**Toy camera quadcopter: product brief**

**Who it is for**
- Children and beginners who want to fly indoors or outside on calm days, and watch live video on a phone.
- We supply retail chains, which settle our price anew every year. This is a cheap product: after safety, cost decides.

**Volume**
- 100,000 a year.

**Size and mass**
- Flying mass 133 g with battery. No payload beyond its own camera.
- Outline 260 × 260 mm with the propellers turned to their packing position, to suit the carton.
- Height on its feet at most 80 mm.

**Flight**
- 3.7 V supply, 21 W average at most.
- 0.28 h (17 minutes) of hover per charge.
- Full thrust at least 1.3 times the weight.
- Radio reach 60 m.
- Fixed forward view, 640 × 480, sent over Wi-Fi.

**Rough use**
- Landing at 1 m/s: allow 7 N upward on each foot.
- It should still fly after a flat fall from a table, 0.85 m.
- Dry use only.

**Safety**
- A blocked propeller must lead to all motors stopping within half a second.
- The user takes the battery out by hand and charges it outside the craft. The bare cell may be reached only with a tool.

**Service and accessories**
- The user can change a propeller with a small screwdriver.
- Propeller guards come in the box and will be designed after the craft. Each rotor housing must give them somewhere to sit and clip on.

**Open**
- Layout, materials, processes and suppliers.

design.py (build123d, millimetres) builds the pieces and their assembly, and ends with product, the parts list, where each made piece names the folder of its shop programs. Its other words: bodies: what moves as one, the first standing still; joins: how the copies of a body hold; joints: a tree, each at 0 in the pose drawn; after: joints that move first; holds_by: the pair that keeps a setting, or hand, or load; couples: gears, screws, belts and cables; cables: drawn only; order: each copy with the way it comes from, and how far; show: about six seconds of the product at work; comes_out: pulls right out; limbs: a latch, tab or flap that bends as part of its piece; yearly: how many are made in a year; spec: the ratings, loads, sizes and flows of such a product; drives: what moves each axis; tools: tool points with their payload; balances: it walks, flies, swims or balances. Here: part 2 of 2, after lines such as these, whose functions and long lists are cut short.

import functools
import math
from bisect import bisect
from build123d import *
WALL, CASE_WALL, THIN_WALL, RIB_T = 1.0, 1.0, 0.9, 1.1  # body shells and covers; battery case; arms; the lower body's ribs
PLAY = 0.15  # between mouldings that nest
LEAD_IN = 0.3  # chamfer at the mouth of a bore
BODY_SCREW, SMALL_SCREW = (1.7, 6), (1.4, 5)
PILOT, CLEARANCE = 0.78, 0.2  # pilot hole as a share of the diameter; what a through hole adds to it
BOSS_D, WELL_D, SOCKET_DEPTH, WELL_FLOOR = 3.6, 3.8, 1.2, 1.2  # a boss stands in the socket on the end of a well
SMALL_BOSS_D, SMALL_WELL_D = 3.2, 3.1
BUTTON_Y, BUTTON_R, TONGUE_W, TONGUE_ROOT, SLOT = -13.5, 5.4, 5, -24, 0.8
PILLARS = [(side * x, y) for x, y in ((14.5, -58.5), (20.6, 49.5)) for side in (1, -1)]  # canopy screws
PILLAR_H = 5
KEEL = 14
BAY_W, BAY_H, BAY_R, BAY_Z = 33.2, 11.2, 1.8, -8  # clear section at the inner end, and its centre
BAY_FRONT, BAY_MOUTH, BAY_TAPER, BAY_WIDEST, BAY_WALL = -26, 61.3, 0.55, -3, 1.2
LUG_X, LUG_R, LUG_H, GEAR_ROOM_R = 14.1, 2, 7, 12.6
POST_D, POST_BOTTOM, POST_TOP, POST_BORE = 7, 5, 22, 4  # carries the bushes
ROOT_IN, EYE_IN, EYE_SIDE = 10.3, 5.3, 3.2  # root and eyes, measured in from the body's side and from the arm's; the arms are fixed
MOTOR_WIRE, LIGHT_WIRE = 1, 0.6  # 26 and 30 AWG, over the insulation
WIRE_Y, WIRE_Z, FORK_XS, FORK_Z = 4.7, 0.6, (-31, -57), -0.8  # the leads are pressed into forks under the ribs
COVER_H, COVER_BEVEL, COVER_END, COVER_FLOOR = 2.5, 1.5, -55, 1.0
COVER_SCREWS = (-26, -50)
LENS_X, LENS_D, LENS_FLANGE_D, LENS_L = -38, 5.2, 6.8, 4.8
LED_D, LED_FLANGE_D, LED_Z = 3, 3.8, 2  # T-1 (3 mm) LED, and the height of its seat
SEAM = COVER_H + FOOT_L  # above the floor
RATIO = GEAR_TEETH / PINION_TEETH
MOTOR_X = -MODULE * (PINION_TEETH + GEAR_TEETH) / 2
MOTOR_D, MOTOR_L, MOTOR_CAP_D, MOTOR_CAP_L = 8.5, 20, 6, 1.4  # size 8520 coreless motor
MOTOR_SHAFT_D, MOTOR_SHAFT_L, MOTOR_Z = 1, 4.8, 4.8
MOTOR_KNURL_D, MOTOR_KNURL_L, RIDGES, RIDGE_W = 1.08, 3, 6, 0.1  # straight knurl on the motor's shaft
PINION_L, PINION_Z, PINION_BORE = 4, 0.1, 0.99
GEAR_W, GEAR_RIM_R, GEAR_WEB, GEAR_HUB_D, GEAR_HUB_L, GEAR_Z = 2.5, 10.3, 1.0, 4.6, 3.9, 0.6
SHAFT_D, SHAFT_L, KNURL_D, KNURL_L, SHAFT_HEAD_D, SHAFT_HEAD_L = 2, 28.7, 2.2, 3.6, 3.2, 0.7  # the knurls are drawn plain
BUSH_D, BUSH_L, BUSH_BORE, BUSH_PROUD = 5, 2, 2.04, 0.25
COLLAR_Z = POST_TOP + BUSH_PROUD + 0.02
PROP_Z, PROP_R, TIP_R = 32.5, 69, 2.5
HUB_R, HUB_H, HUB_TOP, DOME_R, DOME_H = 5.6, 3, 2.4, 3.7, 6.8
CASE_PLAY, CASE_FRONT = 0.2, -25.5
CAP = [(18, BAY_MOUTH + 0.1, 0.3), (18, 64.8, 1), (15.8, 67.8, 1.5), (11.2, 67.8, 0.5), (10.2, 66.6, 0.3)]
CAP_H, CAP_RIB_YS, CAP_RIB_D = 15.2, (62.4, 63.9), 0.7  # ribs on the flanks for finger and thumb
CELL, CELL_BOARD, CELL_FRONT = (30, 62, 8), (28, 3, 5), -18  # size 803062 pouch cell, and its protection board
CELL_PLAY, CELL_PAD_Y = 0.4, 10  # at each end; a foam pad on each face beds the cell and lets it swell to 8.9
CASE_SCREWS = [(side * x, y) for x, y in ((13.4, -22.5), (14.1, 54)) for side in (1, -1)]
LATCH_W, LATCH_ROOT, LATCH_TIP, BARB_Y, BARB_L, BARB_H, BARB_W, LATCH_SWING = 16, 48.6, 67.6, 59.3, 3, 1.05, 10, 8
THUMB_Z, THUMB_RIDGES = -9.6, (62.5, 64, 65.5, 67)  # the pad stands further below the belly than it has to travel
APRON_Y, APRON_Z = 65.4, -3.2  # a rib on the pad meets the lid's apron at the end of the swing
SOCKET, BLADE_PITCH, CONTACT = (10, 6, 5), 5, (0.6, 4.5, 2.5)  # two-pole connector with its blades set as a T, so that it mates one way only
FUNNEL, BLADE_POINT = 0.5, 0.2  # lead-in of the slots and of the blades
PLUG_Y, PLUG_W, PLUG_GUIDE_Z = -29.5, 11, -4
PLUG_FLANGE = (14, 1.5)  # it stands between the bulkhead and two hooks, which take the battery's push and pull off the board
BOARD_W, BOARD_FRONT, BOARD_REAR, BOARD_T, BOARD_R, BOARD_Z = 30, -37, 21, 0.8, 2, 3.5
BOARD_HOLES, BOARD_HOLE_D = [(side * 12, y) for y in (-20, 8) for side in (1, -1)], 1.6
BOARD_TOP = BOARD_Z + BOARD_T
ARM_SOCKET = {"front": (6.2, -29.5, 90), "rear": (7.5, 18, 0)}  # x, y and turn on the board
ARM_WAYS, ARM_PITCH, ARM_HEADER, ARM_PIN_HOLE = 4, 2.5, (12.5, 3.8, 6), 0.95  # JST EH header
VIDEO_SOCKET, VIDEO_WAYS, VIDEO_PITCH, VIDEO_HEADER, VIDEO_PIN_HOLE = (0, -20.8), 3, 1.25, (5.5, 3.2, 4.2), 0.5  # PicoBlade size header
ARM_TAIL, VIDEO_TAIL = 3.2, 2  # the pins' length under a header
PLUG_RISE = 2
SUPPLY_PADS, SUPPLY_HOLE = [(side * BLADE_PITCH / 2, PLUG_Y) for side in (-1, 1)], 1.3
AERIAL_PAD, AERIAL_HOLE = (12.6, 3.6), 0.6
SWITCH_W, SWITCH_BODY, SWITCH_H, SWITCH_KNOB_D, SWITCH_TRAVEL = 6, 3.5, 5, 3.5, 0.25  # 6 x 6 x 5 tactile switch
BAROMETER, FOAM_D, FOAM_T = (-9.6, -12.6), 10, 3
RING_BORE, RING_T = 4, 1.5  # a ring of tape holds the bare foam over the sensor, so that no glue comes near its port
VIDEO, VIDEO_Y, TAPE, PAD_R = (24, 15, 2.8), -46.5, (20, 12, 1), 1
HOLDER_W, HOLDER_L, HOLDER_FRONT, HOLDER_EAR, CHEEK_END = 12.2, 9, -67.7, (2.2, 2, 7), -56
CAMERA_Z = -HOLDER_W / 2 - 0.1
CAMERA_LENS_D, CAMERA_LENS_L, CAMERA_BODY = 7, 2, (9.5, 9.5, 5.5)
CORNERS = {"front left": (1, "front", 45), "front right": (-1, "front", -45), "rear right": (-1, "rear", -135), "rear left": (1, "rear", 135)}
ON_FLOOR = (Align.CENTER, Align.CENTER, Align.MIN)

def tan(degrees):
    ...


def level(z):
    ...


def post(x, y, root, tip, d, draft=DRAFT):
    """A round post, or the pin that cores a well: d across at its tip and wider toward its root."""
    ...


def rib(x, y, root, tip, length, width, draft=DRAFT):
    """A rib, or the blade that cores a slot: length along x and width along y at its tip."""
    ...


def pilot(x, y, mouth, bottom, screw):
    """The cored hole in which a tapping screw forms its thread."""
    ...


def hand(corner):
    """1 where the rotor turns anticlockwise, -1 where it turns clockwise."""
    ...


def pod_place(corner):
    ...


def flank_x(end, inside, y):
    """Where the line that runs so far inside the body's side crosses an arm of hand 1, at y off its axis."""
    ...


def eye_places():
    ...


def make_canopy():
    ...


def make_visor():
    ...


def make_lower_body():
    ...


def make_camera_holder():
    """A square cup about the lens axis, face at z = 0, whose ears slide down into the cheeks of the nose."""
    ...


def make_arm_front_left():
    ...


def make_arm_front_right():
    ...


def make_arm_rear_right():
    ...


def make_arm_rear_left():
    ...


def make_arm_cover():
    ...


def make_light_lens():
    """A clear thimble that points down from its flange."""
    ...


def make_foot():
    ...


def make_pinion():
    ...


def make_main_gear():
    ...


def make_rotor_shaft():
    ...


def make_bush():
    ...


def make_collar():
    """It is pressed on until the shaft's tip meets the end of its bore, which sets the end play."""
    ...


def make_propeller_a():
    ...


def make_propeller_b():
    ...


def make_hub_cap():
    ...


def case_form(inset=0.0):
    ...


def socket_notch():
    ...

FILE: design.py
def make_case_half(way):
    """The lid (way = 1) or the tray (way = -1): a closed shell, with a rib behind the socket and a bulkhead between the cell and the latch."""
    with BuildPart() as half:
        add(rib(0, CELL_FRONT - CELL_PLAY - WALL / 2, way * 8, way * 1.2, SOCKET[0] - 2, THIN_WALL))
        add(rib(0, CELL_FRONT + CELL_BOARD[1] + CELL[1] + CELL_PLAY + WALL / 2, way * 8, 0, BAY_W + 2, THIN_WALL))
        add([post(x, y, way * 8, 0, SMALL_BOSS_D + PLAY + 2 * THIN_WALL) for x, y in CASE_SCREWS])
        add(case_form(CASE_WALL / 2), mode=Mode.INTERSECT)
        add(case_form() - case_form(CASE_WALL))
        split(bisect_by=Plane.XY, keep=Keep.TOP if way > 0 else Keep.BOTTOM)
        add([post(side * CAP[0][0], y, 0, way * (CAP_H / 2 - 1.2), CAP_RIB_D) for y in CAP_RIB_YS for side in (1, -1)])
        add(socket_notch(), mode=Mode.SUBTRACT)
    return half.part


def make_battery_lid():
    with BuildPart() as lid:
        add(make_case_half(1))
        # an apron closes the tray's notch, and takes the thumb's force at the end of the swing
        add(rib(0, APRON_Y, CAP_H / 2 - CASE_WALL / 2, APRON_Z, LATCH_W + 2 * WALL - 2 * PLAY, CASE_WALL))
        add([post(x, y, CAP_H / 2, SOCKET_DEPTH + COVER_FLOOR, SMALL_WELL_D) for x, y in CASE_SCREWS], mode=Mode.SUBTRACT)
        with Locations([Location((x, y, 0), (180, 0, 0)) for x, y in CASE_SCREWS]):
            CounterBoreHole((SMALL_SCREW[0] + CLEARANCE) / 2, (SMALL_BOSS_D + PLAY) / 2, SOCKET_DEPTH, 3)
    return lid.part


def case_floor(y):
    return CASE_PLAY - BAY_H / 2 - (y - BAY_FRONT) * tan(BAY_TAPER)


def latch_notch(floor):
    """The opening in the tray's floor and end cap, down to the height floor, in which the latch swings."""
    length = LATCH_TIP + 2 - LATCH_ROOT
    return rib(0, LATCH_ROOT + length / 2, 1, floor, LATCH_W + 2 * WALL, length)


def make_battery_tray():
    root, step = LATCH_ROOT - 0.5, BAY_MOUTH + 0.4
    with BuildPart() as latch:
        # a tongue in the floor with a barb, and a ridged pad for the thumb under the cap
        with BuildSketch(Plane.YZ):
            Polygon((root, case_floor(root)), (step, case_floor(step)), (step + 0.1, THUMB_Z), (LATCH_TIP, THUMB_Z), (LATCH_TIP, THUMB_Z + CASE_WALL),
                    (step + CASE_WALL + 0.1, THUMB_Z + CASE_WALL), (step + CASE_WALL, case_floor(step) + CASE_WALL), (root, case_floor(root) + CASE_WALL), align=None)
        extrude(amount=LATCH_W / 2, both=True)
        with BuildSketch(Plane.YZ):
            floor = case_floor(BARB_Y)
            Polygon((BARB_Y - BARB_L, floor + 0.1), (BARB_Y - 0.5, floor - BARB_H), (BARB_Y, floor - BARB_H), (BARB_Y, floor + 0.1), align=None)
        extrude(amount=BARB_W / 2, both=True)
        add([rib(0, y, THUMB_Z + 0.2, THUMB_Z - 0.4, LATCH_W - 2, 0.6, 15) for y in THUMB_RIDGES])
        add(rib(0, APRON_Y, THUMB_Z + CASE_WALL / 2, APRON_Z - (APRON_Y - LATCH_ROOT) * tan(LATCH_SWING), LATCH_W - 1, CASE_WALL))
    with BuildPart() as tray:
        add(make_case_half(-1))
        add([post(x, y, 0, SOCKET_DEPTH, SMALL_BOSS_D) for x, y in CASE_SCREWS])
        add([pilot(x, y, SOCKET_DEPTH, SOCKET_DEPTH + COVER_FLOOR - SMALL_SCREW[1] - 0.7, SMALL_SCREW) for x, y in CASE_SCREWS], mode=Mode.SUBTRACT)
        add(latch_notch(-CAP_H / 2 - 0.5), mode=Mode.SUBTRACT)
        add(latch.part)
    return tray.part


# ---------------------------------------------------------------- board and foam

def pin_row(ways, pitch):
    return [(k - (ways - 1) / 2) * pitch for k in range(ways)]


def socket_place(corner):
    side, end, _ = CORNERS[corner]
    x, y, turn = ARM_SOCKET[end]
    return Location((side * x, y, 0), (0, 0, side * turn))


def make_flight_board():
    with BuildPart() as board:
        with BuildSketch():
            with Locations((0, (BOARD_FRONT + BOARD_REAR) / 2)):
                RectangleRounded(BOARD_W, BOARD_REAR - BOARD_FRONT, BOARD_R)
        extrude(amount=BOARD_T)
        holes = [(BOARD_HOLE_D, BOARD_HOLES), (SUPPLY_HOLE, SUPPLY_PADS), (AERIAL_HOLE, [AERIAL_PAD]),
                 (ARM_PIN_HOLE, [socket_place(corner) * Pos(x, 0) for corner in CORNERS for x in pin_row(ARM_WAYS, ARM_PITCH)]),
                 (VIDEO_PIN_HOLE, [Pos(VIDEO_SOCKET) * Pos(x, 0) for x in pin_row(VIDEO_WAYS, VIDEO_PITCH)])]
        for d, places in holes:
            with Locations(places):
                Hole(d / 2, BOARD_T)
    return board.part


def make_barometer_ring():
    with BuildPart() as ring:
        Cylinder(FOAM_D / 2, RING_T, align=ON_FLOOR)
        Hole(RING_BORE / 2, RING_T)
    return ring.part


def make_barometer_foam():
    with BuildPart() as foam:
        Cylinder(FOAM_D / 2, FOAM_T, align=ON_FLOOR)
    return foam.part


def make_module_tape():
    length, width, thickness = TAPE
    with BuildPart() as tape:
        with BuildSketch():
            RectangleRounded(length, width, PAD_R)
        extrude(amount=thickness)
    return tape.part


# ---------------------------------------------------------------- bought parts

def turned(profile):
    with BuildPart() as part:
        with BuildSketch(Plane.XZ):
            Polygon(*profile, align=None)
        revolve(axis=Axis.Z)
    return part.part


def make_screw(d, length):
    """Pan-head tapping screw with a cross recess."""
    head_r, head_h = 0.95 * d, 0.83 * d
    with BuildPart() as screw:
        add(turned([(0, -length), (0.1 * d, -length), (d / 2, 0.8 * d - length), (d / 2, 0), (head_r, 0), (head_r, 0.5 * d), (0.66 * d, head_h), (0, head_h)]))
        with BuildSketch(level(head_h)):
            Rectangle(1.1 * d, 0.22 * d)
            Rectangle(0.22 * d, 1.1 * d)
        extrude(amount=-0.45 * d, mode=Mode.SUBTRACT)
    return screw.part


def make_motor_can():
    """Steel shell, fixed magnet and brush cap; the face at z = 0, the shaft toward -z."""
    r, bore, shoulder = MOTOR_D / 2, MOTOR_SHAFT_D / 2 + 0.02, MOTOR_L - MOTOR_CAP_L
    return turned([(bore, 0), (r - 0.3, 0), (r, 0.3), (r, shoulder - 0.3), (r - 0.3, shoulder), (MOTOR_CAP_D / 2, shoulder), (MOTOR_CAP_D / 2, MOTOR_L), (0, MOTOR_L),
                   (0, shoulder - 0.3), (r - 0.5, shoulder - 1), (r - 0.5, 1.5), (r - 1.3, 1.5), (r - 1.3, shoulder - 4), (bore, shoulder - 4)])


def make_motor_rotor():
    """Knurled shaft, commutator and cup winding."""
    r, shaft, top = MOTOR_D / 2, MOTOR_SHAFT_D / 2, MOTOR_L - MOTOR_CAP_L - 1.2
    with BuildPart() as rotor:
        add(turned([(0, -MOTOR_SHAFT_L), (shaft - 0.1, -MOTOR_SHAFT_L), (shaft, 0.15 - MOTOR_SHAFT_L), (shaft, top - 2.6), (r - 1.1, top - 2.6),
                    (r - 1.1, 2), (r - 0.7, 2), (r - 0.7, top - 1.4), (1, top - 1.4), (1, top), (0, top)]))
        with BuildSketch(level(0.6 - MOTOR_SHAFT_L)):
            with PolarLocations(0, RIDGES):
                Rectangle(MOTOR_KNURL_D / 2, RIDGE_W, align=(Align.MIN, Align.CENTER))
        extrude(amount=MOTOR_KNURL_L)
    return rotor.part


def make_led():
    with BuildPart() as led:
        Cylinder(LED_D / 2, 5.16, align=ON_FLOOR)
        fillet(led.edges().group_by(Axis.Z)[-1], 1.4)
        Cylinder(LED_FLANGE_D / 2, 1, align=ON_FLOOR)
        with Locations((-1.25, 0, -4), (1.25, 0, -4)):
            Box(0.5, 0.5, 4, align=ON_FLOOR)
    return led.part


def make_header(size, ways, pitch, hole, tail):
    # the shroud is drawn as a plain box, centred on its pins
    length, width, height = size
    with BuildPart() as header:
        Box(length, width, height, align=ON_FLOOR)
        with Locations((0, 0, 1.5)):
            Box(length - 1, width - 1, height, align=ON_FLOOR, mode=Mode.SUBTRACT)
        with Locations((0, width / 2, 2.5)):
            Box(pitch, 1.2, height, align=ON_FLOOR, mode=Mode.SUBTRACT)
        with Locations([(x, 0, -tail) for x in pin_row(ways, pitch)]):
            Cylinder(hole / 2 - 0.05, tail + height - 1.2, align=ON_FLOOR)
    return header.part


def make_plug(size, ways, pitch, hole):
    """The keyed plug on a lead, as it sits in its header."""
    length, width, height = size
    with BuildPart() as plug:
        with Locations((0, 0, 1.5)):
            Box(length - 0.96, width - 0.96, height - 1.5, align=ON_FLOOR)
        with Locations((0, width / 2 - 0.5, 2.7)):
            Box(pitch - 0.2, 1, height - 2.7, align=ON_FLOOR)
        with Locations((0, 0, height)):
            Box(length, width, PLUG_RISE, align=ON_FLOOR)
        with Locations([(x, 0, 0) for x in pin_row(ways, pitch)]):
            Hole(hole / 2 - 0.05, height - 1)
    return plug.part


def make_switch_body():
    with BuildPart() as body:
        Box(SWITCH_W, SWITCH_W, SWITCH_BODY, align=ON_FLOOR)
        with GridLocations(SWITCH_W + 0.8, 1, 2, 1):
            Box(0.8, 1.4, 0.3, align=ON_FLOOR)
        with Locations((0, 0, SWITCH_BODY)):
            Hole(SWITCH_KNOB_D / 2 + 0.05, 2)
        with Locations((0, 0, 1.5 - SWITCH_TRAVEL)):
            Cylinder(SWITCH_KNOB_D / 2 + 0.55, 0.8 + SWITCH_TRAVEL, align=ON_FLOOR, mode=Mode.SUBTRACT)
    return body.part


def make_switch_plunger():
    r = SWITCH_KNOB_D / 2
    return turned([(0, 1.5), (r + 0.5, 1.5), (r + 0.5, 2.3), (r, 2.3), (r, SWITCH_H), (0, SWITCH_H)])


def make_cell():
    """The protection board at y = 0, and the pouch behind it."""
    with BuildPart() as cell:
        with Locations((0, CELL_BOARD[1], 0)):
            Box(*CELL, align=(Align.CENTER, Align.MIN, Align.CENTER))
        fillet(cell.edges().filter_by(Axis.Y), 2)
        Box(*CELL_BOARD, align=(Align.CENTER, Align.MIN, Align.CENTER))
    return cell.part


def blade_places(y):
    return [Location((side * BLADE_PITCH / 2, y, 0), (0, turn, 0)) for side, turn in ((1, 0), (-1, 90))]


def make_battery_socket():
    """Its face at y = 0; the flange lies behind the wall of the case."""
    width, length, height = SOCKET
    with BuildPart() as socket:
        Box(width, length, height, align=(Align.CENTER, Align.MIN, Align.CENTER))
        with Locations((0, CASE_WALL + 0.7, 0)):
            Box(width + 2, 1, height + 2)
        with Locations(blade_places(0)):
            Box(CONTACT[0], 2 * CONTACT[1] + 0.4, CONTACT[2] + 0.4, mode=Mode.SUBTRACT)
        mouths = socket.faces().sort_by(Axis.Y)[0].inner_wires()
        chamfer([edge for mouth in mouths for edge in mouth.edges()], FUNNEL)
    return socket.part


def make_battery_plug():
    """It hangs under the flight board by two pins, with a flange at its back; its two blades point toward +y."""
    _, length, height = SOCKET
    with BuildPart() as plug:
        Box(PLUG_W, length, height)
        with Locations((0, -length / 2, 0)):
            Box(*PLUG_FLANGE, height, align=(Align.CENTER, Align.MIN, Align.CENTER))
        chamfer(plug.edges().group_by(Axis.Z)[0], LEAD_IN)
        Box(PLUG_W - 2, length / 2, BOARD_Z - BAY_Z, align=ON_FLOOR)
        with Locations([(x, y - PLUG_Y, BOARD_Z - BAY_Z) for x, y in SUPPLY_PADS]):
            Cylinder(SUPPLY_HOLE / 2 - 0.05, BOARD_T + 1, align=ON_FLOOR)
        with Locations(blade_places(length / 2)):
            Box(CONTACT[0], CONTACT[1] + 0.6, CONTACT[2], align=(Align.CENTER, Align.MIN, Align.CENTER))
        chamfer(plug.edges().group_by(Axis.Y)[-1], BLADE_POINT)
    return plug.part


def make_video_module():
    length, width, height = VIDEO
    with BuildPart() as module:
        Box(length, width, 0.8, align=ON_FLOOR)
        with Locations((0, 2, 0)):
            Box(length - 8, width - 6, height, align=ON_FLOOR)
        with Locations((0, 3 - width / 2, 0)):
            Box(9, 3, 2, align=ON_FLOOR)
    return module.part


def make_camera():
    """Lens toward +z, its rim at z = 0."""
    with BuildPart() as camera:
        with Locations((0, 0, -CAMERA_LENS_L)):
            Cylinder(CAMERA_LENS_D / 2, CAMERA_LENS_L, align=ON_FLOOR)
            Box(*CAMERA_BODY, align=(Align.CENTER, Align.CENTER, Align.MAX))
        CounterSinkHole(1, 2.4, 1, 140)
    return camera.part


# ---------------------------------------------------------------- places

BODY = Pos(0, 0, SEAM)
BAY = BODY * Pos(0, 0, BAY_Z)
BOARD = BODY * Pos(0, 0, BOARD_TOP)
CAMERA = BODY * Location((0, HOLDER_FRONT, CAMERA_Z), (90, 0, 0))
UPWARD = Rot(180, 0, 0)
PODS = [BODY * pod_place(corner) for corner in CORNERS]
ROTORS = [Location(pod.position, (0, 0, angle)) for pod, (_, _, angle) in zip(PODS, CORNERS.values())]
MOTORS = [pod * Pos(MOTOR_X, 0, MOTOR_Z) for pod in PODS]

if __name__ == "__main__":
    arm_cover, lens, led, foot = make_arm_cover(), make_light_lens(), make_led(), make_foot()
    can, armature, pinion = make_motor_can(), make_motor_rotor(), make_pinion()
    gear, shaft, bush, collar = make_main_gear(), make_rotor_shaft(), make_bush(), make_collar()
    propeller_a, propeller_b, hub_cap = make_propeller_a(), make_propeller_b(), make_hub_cap()
    body_screw, small_screw, tape = make_screw(*BODY_SCREW), make_screw(*SMALL_SCREW), make_module_tape()
    arm_way, video_way = (ARM_HEADER, ARM_WAYS, ARM_PITCH, ARM_PIN_HOLE), (VIDEO_HEADER, VIDEO_WAYS, VIDEO_PITCH, VIDEO_PIN_HOLE)
    arm_header, arm_plug = make_header(*arm_way, ARM_TAIL), make_plug(*arm_way)
    assembly = Compound(children=[
        BODY * make_lower_body(),  # Lower body-1
        BODY * make_canopy(),  # Canopy-1
        BODY * make_visor(),  # Visor-1
        PODS[0] * make_arm_front_left(),  # Arm front left-1
        PODS[1] * make_arm_front_right(),  # Arm front right-1
        PODS[2] * make_arm_rear_right(),  # Arm rear right-1
        PODS[3] * make_arm_rear_left(),  # Arm rear left-1
        *[pod * arm_cover for pod in PODS],  # Arm cover
        *[pod * Pos(LENS_X, 0, 0) * lens for pod in PODS],  # Light lens
        *[pod * Pos(LENS_X, 0, LED_Z) * UPWARD * Rot(0, 0, 90) * led for pod in PODS],  # LED
        *[pod * Pos(0, 0, -SEAM) * foot for pod in PODS],  # Foot
        *[place * can for place in MOTORS[0::2]],  # Motor A
        *[place * can for place in MOTORS[1::2]],  # Motor B
        *[place * armature for place in MOTORS[0::2]],  # Motor A rotor
        *[place * armature for place in MOTORS[1::2]],  # Motor B rotor
        *[pod * Location((MOTOR_X, 0, PINION_Z), (0, 0, 180)) * pinion for pod in PODS],  # Pinion
        *[pod * Pos(0, 0, GEAR_Z) * gear for pod in PODS],  # Main gear
        *[rotor * Pos(0, 0, GEAR_Z) * shaft for rotor in ROTORS],  # Rotor shaft
        *[pod * Pos(0, 0, z) * bush for pod in PODS for z in (POST_BOTTOM - BUSH_PROUD, POST_TOP + BUSH_PROUD - BUSH_L)],  # Bush
        *[rotor * Pos(0, 0, COLLAR_Z) * collar for rotor in ROTORS],  # Collar
        *[rotor * Pos(0, 0, PROP_Z) * propeller_a for rotor in ROTORS[0::2]],  # Propeller A
        *[rotor * Pos(0, 0, PROP_Z) * propeller_b for rotor in ROTORS[1::2]],  # Propeller B
        *[rotor * Pos(0, 0, PROP_Z + HUB_TOP) * small_screw for rotor in ROTORS],  # Hub screw
        *[rotor * Pos(0, 0, PROP_Z + HUB_TOP) * hub_cap for rotor in ROTORS],  # Hub cap
        *[pod * Pos(x, 0, -COVER_FLOOR) * UPWARD * small_screw for pod in PODS for x in (LUG_X, *COVER_SCREWS)],  # Cover screw
        *[BODY * Pos(p.X, p.Y, SOCKET_DEPTH + WELL_FLOOR) * body_screw for p in eye_places()],  # Arm screw
        *[BODY * Pos(x, y, PILLAR_H - WELL_FLOOR) * UPWARD * body_screw for x, y in PILLARS],  # Canopy screw
        BODY * Pos(0, 0, BOARD_Z) * make_flight_board(),  # Flight board-1
        *[BOARD * Pos(x, y) * small_screw for x, y in BOARD_HOLES],  # Board screw
        *[BOARD * socket_place(corner) * arm_header for corner in CORNERS],  # Arm header
        *[BOARD * socket_place(corner) * arm_plug for corner in CORNERS],  # Arm plug
        BOARD * Pos(VIDEO_SOCKET) * make_header(*video_way, VIDEO_TAIL),  # Video header-1
        BOARD * Pos(VIDEO_SOCKET) * make_plug(*video_way),  # Video plug-1
        BOARD * Pos(0, BUTTON_Y) * make_switch_body(),  # Power switch-1
        BOARD * Pos(0, BUTTON_Y) * make_switch_plunger(),  # Switch plunger-1
        BOARD * Pos(BAROMETER) * make_barometer_ring(),  # Barometer ring-1
        BOARD * Pos(*BAROMETER, RING_T) * make_barometer_foam(),  # Barometer foam-1
        BODY * Pos(0, VIDEO_Y, WALL - KEEL) * tape,  # Module tape-1
        BODY * Pos(0, VIDEO_Y, WALL - KEEL + TAPE[2]) * make_video_module(),  # Video module-1
        CAMERA * make_camera_holder(),  # Camera holder-1
        CAMERA * make_camera(),  # Camera-1
        BAY * Pos(0, PLUG_Y) * make_battery_plug(),  # Battery plug-1
        BAY * make_battery_tray(),  # Battery tray-1
        BAY * make_battery_lid(),  # Battery lid-1
        *[BAY * Pos(x, y, SOCKET_DEPTH + COVER_FLOOR) * small_screw for x, y in CASE_SCREWS],  # Case screw
        BAY * Pos(0, CELL_FRONT) * make_cell(),  # Cell-1
        *[BAY * Pos(0, CELL_PAD_Y, z) * tape for z in (-CELL[2] / 2 - TAPE[2], CELL[2] / 2)],  # Cell pad
        BAY * Pos(0, CASE_FRONT) * make_battery_socket(),  # Battery socket-1
    ])


# ---------------------------------------------------------------- wiring

SUPPLY_WIRE, RIBBON = 1.6, 0.3
RIBBON_WAYS = (6, 0.5)  # cores and pitch of the camera's flat ribbon, which is drawn as round wires
ROOT_Z, WIRE_ARCH = 5.3, 16.2  # height of the leads where they leave an arm, and over the arm plugs


def lead(d, colour, corners, body="frame"):
    """A wire along straight runs between corners, each of which it rounds at a little over three diameters."""
    points = [Vector(corner) for corner in corners]
    ways = [(b - a).normalized() for a, b in zip(points, points[1:])]
    through = [(points[0], ways[0])]
    for point, before, after in zip(points[1:], ways, ways[1:]):
        reach = max(3.3 * d * tan(before.get_angle(after) / 2), 0.8)
        through += [(point - before * reach, before), (point + after * reach, after)]
    through.append((points[-1], ways[-1]))
    kept = [stop for stop, following in zip(through, through[1:]) if (following[0] - stop[0]).length > 0.3] + through[-1:]
    return {"d": d, "finish": f"{colour} plastic", "through": [[body, [round(v, 2) for v in point], [round(v, 3) for v in way]] for point, way in kept]}


def on(place, points):
    return [(place * Pos(point)).position for point in points]


def arm_leads(corner):
    """Two motor leads and two light leads, from the pod through the forks of the arm to the four poles of its plug."""
    _, end, _ = CORNERS[corner]
    pod, cap_z, fork = BODY * pod_place(corner), MOTOR_Z + MOTOR_L + 0.4, FORK_XS[1]
    poles = on(BOARD * socket_place(corner), [(x, 0, ARM_HEADER[2] + PLUG_RISE) for x in pin_row(ARM_WAYS, ARM_PITCH)])
    colours = ("green", "yellow", "blue", "red") if hand(corner) < 0 else ("green", "yellow", "black", "white")
    runs = []
    for side in (-1, 1):
        y = WIRE_Y + side * LIGHT_WIRE / 2
        runs.append((LIGHT_WIRE, 1.6 + side * LIGHT_WIRE / 2, [(LENS_X - 0.25, side * 1.25, ROOT_Z), (LENS_X - 1.5, 2.2 + side * 0.5, ROOT_Z), (LENS_X - 8, y, WIRE_Z), (fork - 3, y, WIRE_Z)]))
    for side in (-1, 1):
        slot_y, y = side * MOTOR_WIRE / 2, side * MOTOR_WIRE / 2 - WIRE_Y
        runs.append((MOTOR_WIRE, slot_y - 0.4, [(MOTOR_X - 1.4, slot_y, cap_z), (MOTOR_X - 4.8, slot_y, cap_z), (MOTOR_X - 4.8, slot_y, WIRE_Z), (COVER_SCREWS[0] + 1.5, y, WIRE_Z), (fork - 3, y, WIRE_Z)]))
    leads = []
    for (d, y, run), pole, colour in zip(runs, poles, colours):
        root, arch = flank_x(end, ROOT_IN, y), WIRE_ARCH - 2 * (MOTOR_WIRE - d)
        rise = [(root + 6, y, ROOT_Z), (root - 1.5, y, ROOT_Z), (root - 4.5, y, arch)]
        leads.append(lead(d, colour, on(pod, [(x, y * hand(corner), z) for x, y, z in run + rise]) + [(pole.X, pole.Y, SEAM + arch), pole]))
    return leads


def body_leads():
    module_z = WALL - KEEL + TAPE[2] + 0.8
    leads = [lead(SUPPLY_WIRE, colour, on(BAY, [(x, CELL_FRONT, 0), (x, CASE_FRONT + SOCKET[1], 0)]), "battery") for (x, _), colour in zip(SUPPLY_PADS, ("red", "black"))]
    for x, colour in zip(pin_row(VIDEO_WAYS, VIDEO_PITCH), ("red", "black", "white")):
        y, pad = VIDEO_SOCKET[1], (VIDEO[0] / 2 - 2, VIDEO_Y + x)
        run = [(x, y, BOARD_TOP + VIDEO_HEADER[2] + PLUG_RISE), (x, y, 14), (x, VIDEO_Y + 3 + x, 14), (*pad, 4), (*pad, module_z)]
        leads.append(lead(LIGHT_WIRE, colour, on(BODY, run)))
    back, jack = HOLDER_FRONT + CAMERA_LENS_L + CAMERA_BODY[2], VIDEO_Y - VIDEO[1] / 2 + 1.5
    for x in pin_row(*RIBBON_WAYS):
        leads.append(lead(RIBBON, "orange", on(BODY, [(x, back, CAMERA_Z), (x, back + 2.5, CAMERA_Z), (x, jack - 3, module_z + 0.6), (x, jack, module_z + 0.6)])))
    # quarter-wave wire aerials of the control radio and of the video module
    leads.append(lead(LIGHT_WIRE, "white", on(BODY, [(*AERIAL_PAD, BOARD_TOP), (*AERIAL_PAD, 11), (0, AERIAL_PAD[1] + 6, 11), (0, AERIAL_PAD[1] + 17, 11)])))
    leads.append(lead(LIGHT_WIRE, "grey", on(BODY, [(2 - VIDEO[0] / 2, VIDEO_Y - 4, module_z), (2 - VIDEO[0] / 2, VIDEO_Y - 4, -4), (VIDEO[0] / 2, VIDEO_Y - 6, -4)])))
    return leads


# ---------------------------------------------------------------- product

UP, DOWN = [0, 0, 1], [0, 0, -1]
ORANGE, BLACK = "#ff6a00 plastic", "#1c1c22 plastic"
MOTOR_RATED, MOTOR_PEAK, MESH_EFFICIENCY, TOP_RPM = 0.001, 0.0018, 0.9, 6200  # N m at 1.4 A and at 2.5 A; the rotor's speed on a full cell
# Each rotor hovers on 0.37 N at 4550 rpm, 4.8 mN m and 1.2 A, and gives 0.56 N at 5600 rpm and 1.8 A from 3.7 V.
LANDING = 7  # N on each foot when it sets down at 1 m/s
NUMBERS = dict(zip(CORNERS, range(1, 5)))
MOTOR_NAMES = {corner: ("Motor B" if hand(corner) > 0 else "Motor A", (n + 1) // 2) for corner, n in NUMBERS.items()}


def copies(name, count, first=1):
    return [f"{name}-{first + k}" for k in range(count)]


def can_of(corner):
    return "{}-{}".format(*MOTOR_NAMES[corner])


def armature_of(corner):
    return "{} rotor-{}".format(*MOTOR_NAMES[corner])


def propeller_of(corner):
    return can_of(corner).replace("Motor", "Propeller")


def put(names, way=None, travel=15):
    step = {"put": [names] if isinstance(names, str) else names}
    return {**step, "from": list(way), "travel": travel} if way else step


def group(name, *steps):
    return {"group": name, "steps": list(steps)}


def arm_order(corner, n):
    return [
        group(f"motor {n}", put([can_of(corner), armature_of(corner)]), put(f"Pinion-{n}", DOWN, 8)),
        group(f"spindle {n}", put(f"Rotor shaft-{n}"), put(f"Main gear-{n}", UP, SHAFT_L + 2)),
        group(f"cover {n}", put(f"Arm cover-{n}"), put(f"Light lens-{n}", UP, 8)),
        group(f"arm {n}", put(f"Arm {corner}-1"), put(f"Bush-{2 * n - 1}", DOWN, 10), put(f"Bush-{2 * n}", UP, 8), put(f"@motor {n}", DOWN, 28), put(f"LED-{n}", DOWN, 10),
              put(f"@spindle {n}", DOWN, SHAFT_L + 4), put(f"Collar-{n}", UP), put(f"@cover {n}", DOWN), put(copies("Cover screw", 3, 3 * n - 2), DOWN, 10))]


def corner_joins(corner, n):
    pressed = [(f"Bush-{2 * n - 1}", f"Arm {corner}-1"), (f"Bush-{2 * n}", f"Arm {corner}-1"), (can_of(corner), f"Arm {corner}-1"), (f"Pinion-{n}", armature_of(corner)),
               (f"Main gear-{n}", f"Rotor shaft-{n}"), (f"Collar-{n}", f"Rotor shaft-{n}"), (f"Light lens-{n}", f"Arm cover-{n}"),
               (f"LED-{n}", f"Arm {corner}-1"), (f"Hub cap-{n}", propeller_of(corner)), (f"Arm plug-{n}", f"Arm header-{n}")]
    return [*([*pair, "press"] for pair in pressed), [f"Foot-{n}", f"Arm cover-{n}", "snap"], [f"Arm header-{n}", "Flight board-1", "solder"]]


def made(name, material, finish, **more):
    return {name: {"folder": name.lower().replace(" ", "_"), "material": material, "finish": finish, **more}}


def bought(name, sold_as, finish, material, grams):
    return {name: {"bought": sold_as, "finish": finish, "material": material, "grams": grams}}


def tapping(name, size):
    return {name: {"bought": "TAPPING {}x{}".format(*size)}}


MOTOR_A, MOTOR_B = (f"coreless brushed DC motor 8520, 3.7 V 2.5 A, knurled shaft, 26 AWG leads, {way}" for way in ("clockwise", "anticlockwise"))
SWITCH = "tactile push switch 6 x 6 x 5, 2.5 N, 12 V 50 mA"

product = {
    "name": "Toy camera quadcopter",
    "yearly": 100000,
    "pieces": {
        **made("Lower body", "ABS", BLACK), **made("Canopy", "ABS", ORANGE), **made("Visor", "ABS", BLACK),
        **{name: piece for corner in CORNERS for name, piece in made(f"Arm {corner}", "ABS", BLACK).items()},
        **made("Arm cover", "ABS", BLACK), **made("Light lens", "PC", "clear"), **made("Foot", "PP", BLACK),
        **made("Pinion", "PA6", "white plastic"), **made("Main gear", "acetal (POM)", "white plastic"), **made("Collar", "acetal (POM)", "black plastic"),
        **made("Rotor shaft", "stainless steel 420", "stainless steel"), **made("Bush", "sintered bronze", "bronze"),
        **made("Propeller A", "PP", "#ff8a0a plastic"), **made("Propeller B", "PP", "#ff8a0a plastic"), **made("Hub cap", "PP", "#ff8a0a plastic"),
        **made("Battery tray", "ABS", BLACK), **made("Battery lid", "ABS", BLACK), **made("Camera holder", "ABS", BLACK),
        **made("Flight board", "FR4", "red plastic"), **made("Barometer foam", "foam", "black foam"), **made("Barometer ring", "foam", "white foam"),
        **made("Module tape", "foam", "white foam"), **made("Cell pad", "foam", "white foam", folder="module_tape"),
        **bought("Motor A", MOTOR_A, "steel", "steel", 4.2), **bought("Motor A rotor", MOTOR_A, "copper", "steel", 0.8),
        **bought("Motor B", MOTOR_B, "steel", "steel", 4.2), **bought("Motor B rotor", MOTOR_B, "copper", "steel", 0.8),
        **bought("Cell", "lithium-polymer pouch cell 803062, 3.7 V 1600 mAh 15C, with protection board and thermistor, 65 long over the board", "aluminium", "lithium polymer", 29),
        **bought("Battery socket", "two-pole blade connector, socket with 0.5 lead-in, 15 A", "black plastic", "PA6", 0.5),
        **bought("Battery plug", "two-pole blade connector, right-angle board plug with flange and pointed blades, 15 A", "black plastic", "PA6", 0.9),
        **bought("Arm header", "4-pole header JST B4B-EH-A, 2.5 mm pitch, 3 A", "white plastic", "PA6", 0.25),
        **bought("Arm plug", "4-pole keyed crimp plug JST EHR-4, 2.5 mm pitch, 3 A", "white plastic", "PA6", 0.2),
        **bought("Video header", "3-pole header, 1.25 mm pitch, 1 A", "white plastic", "PA6", 0.06),
        **bought("Video plug", "3-pole keyed crimp plug, 1.25 mm pitch, 1 A", "white plastic", "PA6", 0.05),
        **bought("Power switch", SWITCH, "steel", "PA6", 0.2), **bought("Switch plunger", SWITCH, "black plastic", "PA6", 0.05),
        **bought("Video module", "Wi-Fi video transmitter module 2.4 GHz, 3.7 V 0.9 W, with its lead", "green paint", "FR4", 1.6),
        **bought("Camera", "camera module 640 x 480 with lens and ribbon", "black plastic", "PC", 0.6),
        "LED": {"bought": "LED 3", "finish": "clear"},
        **tapping("Hub screw", SMALL_SCREW), **tapping("Cover screw", SMALL_SCREW), **tapping("Board screw", SMALL_SCREW), **tapping("Case screw", SMALL_SCREW),
        **tapping("Arm screw", BODY_SCREW), **tapping("Canopy screw", BODY_SCREW),
    },
    "bodies": {
        "frame": ["Lower body-1"],
        **{f"rotor {corner}": [propeller_of(corner), f"Rotor shaft-{n}", f"Main gear-{n}", f"Collar-{n}", f"Hub screw-{n}", f"Hub cap-{n}"] for corner, n in NUMBERS.items()},
        **{f"motor {corner}": [armature_of(corner), f"Pinion-{n}"] for corner, n in NUMBERS.items()},
        "battery": ["Battery tray-1", "Battery lid-1", "Cell-1", "Battery socket-1", *copies("Cell pad", 2), *copies("Case screw", 4)],
        "plunger": ["Switch plunger-1"],
    },
    "joins": [
        *[join for corner, n in NUMBERS.items() for join in corner_joins(corner, n)],
        # the tapes, the pads and the ring are self-adhesive and the barometer's foam is not; no film is drawn
        ["Visor-1", "Canopy-1", "glue"], ["Camera-1", "Camera holder-1", "glue"], *[[pad, "Cell-1", "glue"] for pad in copies("Cell pad", 2)],
        ["Battery plug-1", "Flight board-1", "solder"], ["Barometer ring-1", "Flight board-1", "glue"],
        ["Video header-1", "Flight board-1", "solder"], ["Video plug-1", "Video header-1", "press"], ["Power switch-1", "Flight board-1", "solder"],
        ["Barometer foam-1", "Barometer ring-1", "glue"], ["Module tape-1", "Lower body-1", "glue"], ["Video module-1", "Module tape-1", "glue"],
    ],

    "joints": [
        *[{"name": f"rotor {corner}", "type": "hinge", "on": "frame", "moves": f"rotor {corner}", "at": list(pod.position), "axis": UP}
          for corner, pod in zip(CORNERS, PODS)],
        *[{"name": f"motor {corner}", "type": "hinge", "on": "frame", "moves": f"motor {corner}", "at": list(place.position), "axis": UP}
          for corner, place in zip(CORNERS, MOTORS)],
        # the barb on the tray's latch stands in a window of the bay's floor until a thumb lifts it
        {"name": "battery", "type": "slide", "on": "frame", "moves": "battery", "at": list(BAY.position), "axis": [0, 1, 0], "range": [0, BAY_MOUTH - CASE_FRONT + 2],
         "comes_out": True, "after": {"latch": LATCH_SWING}, "holds_by": ["Battery tray-1", "Lower body-1"]},
        # the canopy's tongue bends 0.55 to press the plunger, which springs back by itself; only the plunger moves here
        {"name": "switch", "type": "slide", "on": "frame", "moves": "plunger", "at": [0, BUTTON_Y, SEAM + BOARD_TOP + SWITCH_H], "axis": DOWN, "range": [0, SWITCH_TRAVEL],
         "holds_by": ["Switch plunger-1", "Power switch-1"]},
    ],
    "limbs": [
        {"name": "latch", "of": "Battery tray-1", "box": [[-LATCH_W / 2 - 0.4, LATCH_ROOT + 0.5, -CAP_H], [LATCH_W / 2 + 0.4, LATCH_TIP + 0.4, -2]],
         "at": [0, LATCH_ROOT, SEAM + BAY_Z + case_floor(LATCH_ROOT) + CASE_WALL / 2], "axis": [1, 0, 0], "range": [0, LATCH_SWING]},
    ],
    "couples": [{"follows": f"motor {corner}", "drive": f"rotor {corner}", "ratio": -RATIO, "between": [f"Pinion-{n}", f"Main gear-{n}"]}
                for corner, n in NUMBERS.items()],
    "drives": [{"joint": f"rotor {corner}", "by": [can_of(corner), armature_of(corner)], "rated": MOTOR_RATED * RATIO * MESH_EFFICIENCY,
                "peak": MOTOR_PEAK * RATIO * MESH_EFFICIENCY, "speed": TOP_RPM * 6, "brake": False} for corner in CORNERS],
    "tools": [{"on": "Camera-1", "at": list(CAMERA.position), "payload_kg": 0}],
    "balances": True,
    # VBAT, 3.7 V from the cell, 5.1 A in hover and 10.5 A peak: cell > 20 AWG leads > battery socket > battery plug, which is J1 of the flight board.
    # +3V0, 60 mA from U2, which the power switch SW1 wakes and the controller holds on: controller, inertial sensor, barometer and radio.
    # SW1 carries under 0.1 mA. The cell's protection board is the fuse; the battery is charged outside the craft, through its socket.
    # Motors, 2.5 A peak each: VBAT > poles 4 and 3 of the arm's plug (J2 to J5, 3 A) > 26 AWG leads > low-side transistors Q1 to Q4, with flyback diodes > shunts R23 to R26.
    # A standing motor (0.5 ohm) would draw 8 A from a full cell. The controller reads each shunt, holds the motor to 2.5 A by its pulse width,
    # and stops all four when one stays at that limit for 0.3 s, as a blocked propeller does.
    # Lights, 10 mA each: VBAT > resistor > poles 2 and 1 of the same plug > light leads > Q5.
    # Video module, 0.25 A: VBAT, return through Q6, and a serial line on J6; the camera hangs on the module's ribbon.
    # Stop: on a second press of SW1, or on the handset's stop button, the controller drops the gates of Q1 to Q4. There are no brakes or encoders.
    "cables": [*[wire for corner in CORNERS for wire in arm_leads(corner)], *body_leads()],
    # motor, LED and plug of an arm come wired as one loom, which is pressed into the forks before the cover goes on; that step is left out
    "order": [
        *[step for corner, n in NUMBERS.items() for step in arm_order(corner, n)],
        group("camera", put("Camera holder-1"), put("Camera-1", [0, 1, 0])),
        group("board", put("Flight board-1"), put([*copies("Arm header", 4), "Video header-1"], UP, 6),
              put(["Power switch-1", "Switch plunger-1"], UP, 6), put("Battery plug-1", DOWN, 6), put("Barometer ring-1", UP, 6), put("Barometer foam-1", UP, 6)),
        group("canopy", put("Canopy-1"), put("Visor-1", UP, 10)),
        group("cell", put("Cell-1"), put("Cell pad-1", DOWN, 5), put("Cell pad-2", UP, 5)),
        group("battery", put("Battery tray-1"), put("@cell", UP), put("Battery socket-1", UP), put("Battery lid-1", UP), put(copies("Case screw", 4), UP)),
        put("Lower body-1"), put("Module tape-1", UP, 25), put("Video module-1", UP, 25), put("@camera", UP, 20),
        put("@board", UP, 25), put(copies("Board screw", 4), UP),
        *[put(f"@arm {n}", UP, 20) for n in NUMBERS.values()], put(copies("Arm screw", 8), UP), put([*copies("Arm plug", 4), "Video plug-1"], UP, 10),
        put("@canopy", UP, 25), put(copies("Canopy screw", 4), DOWN, 28), put(copies("Foot", 4), DOWN, 8),
        put([propeller_of(corner) for corner in CORNERS], UP), put(copies("Hub screw", 4), UP, 10), put(copies("Hub cap", 4), UP, 6),
        put("@battery", [0, 1, 0], BAY_MOUTH - CASE_FRONT + 4),
    ],
    "show": [
        {"move": {"latch": LATCH_SWING}, "seconds": 0.3}, {"move": {"battery": 50}, "seconds": 0.7},
        {"move": {"battery": 0}, "seconds": 0.7}, {"move": {"latch": 0}, "seconds": 0.2},
        {"move": {"switch": SWITCH_TRAVEL}, "seconds": 0.2}, {"move": {"switch": 0}, "light": True, "seconds": 0.3},
        {"move": {f"rotor {corner}": 360 * hand(corner) for corner in CORNERS}, "seconds": 1.2, "steady": True},
        {"move": {f"rotor {corner}": 2160 * hand(corner) for corner in CORNERS}, "seconds": 3, "steady": True},
    ],
    "spec": {"grams": 133, "size": [260, 260, None], "volts": 3.7, "watts": 21, "run_hours": 0.28,
             "loads": [{"on": f"Foot-{n}", "newtons": LANDING, "way": UP, "at": [pod.position.X, pod.position.Y, 0]} for n, pod in zip(NUMBERS.values(), PODS)]},
}
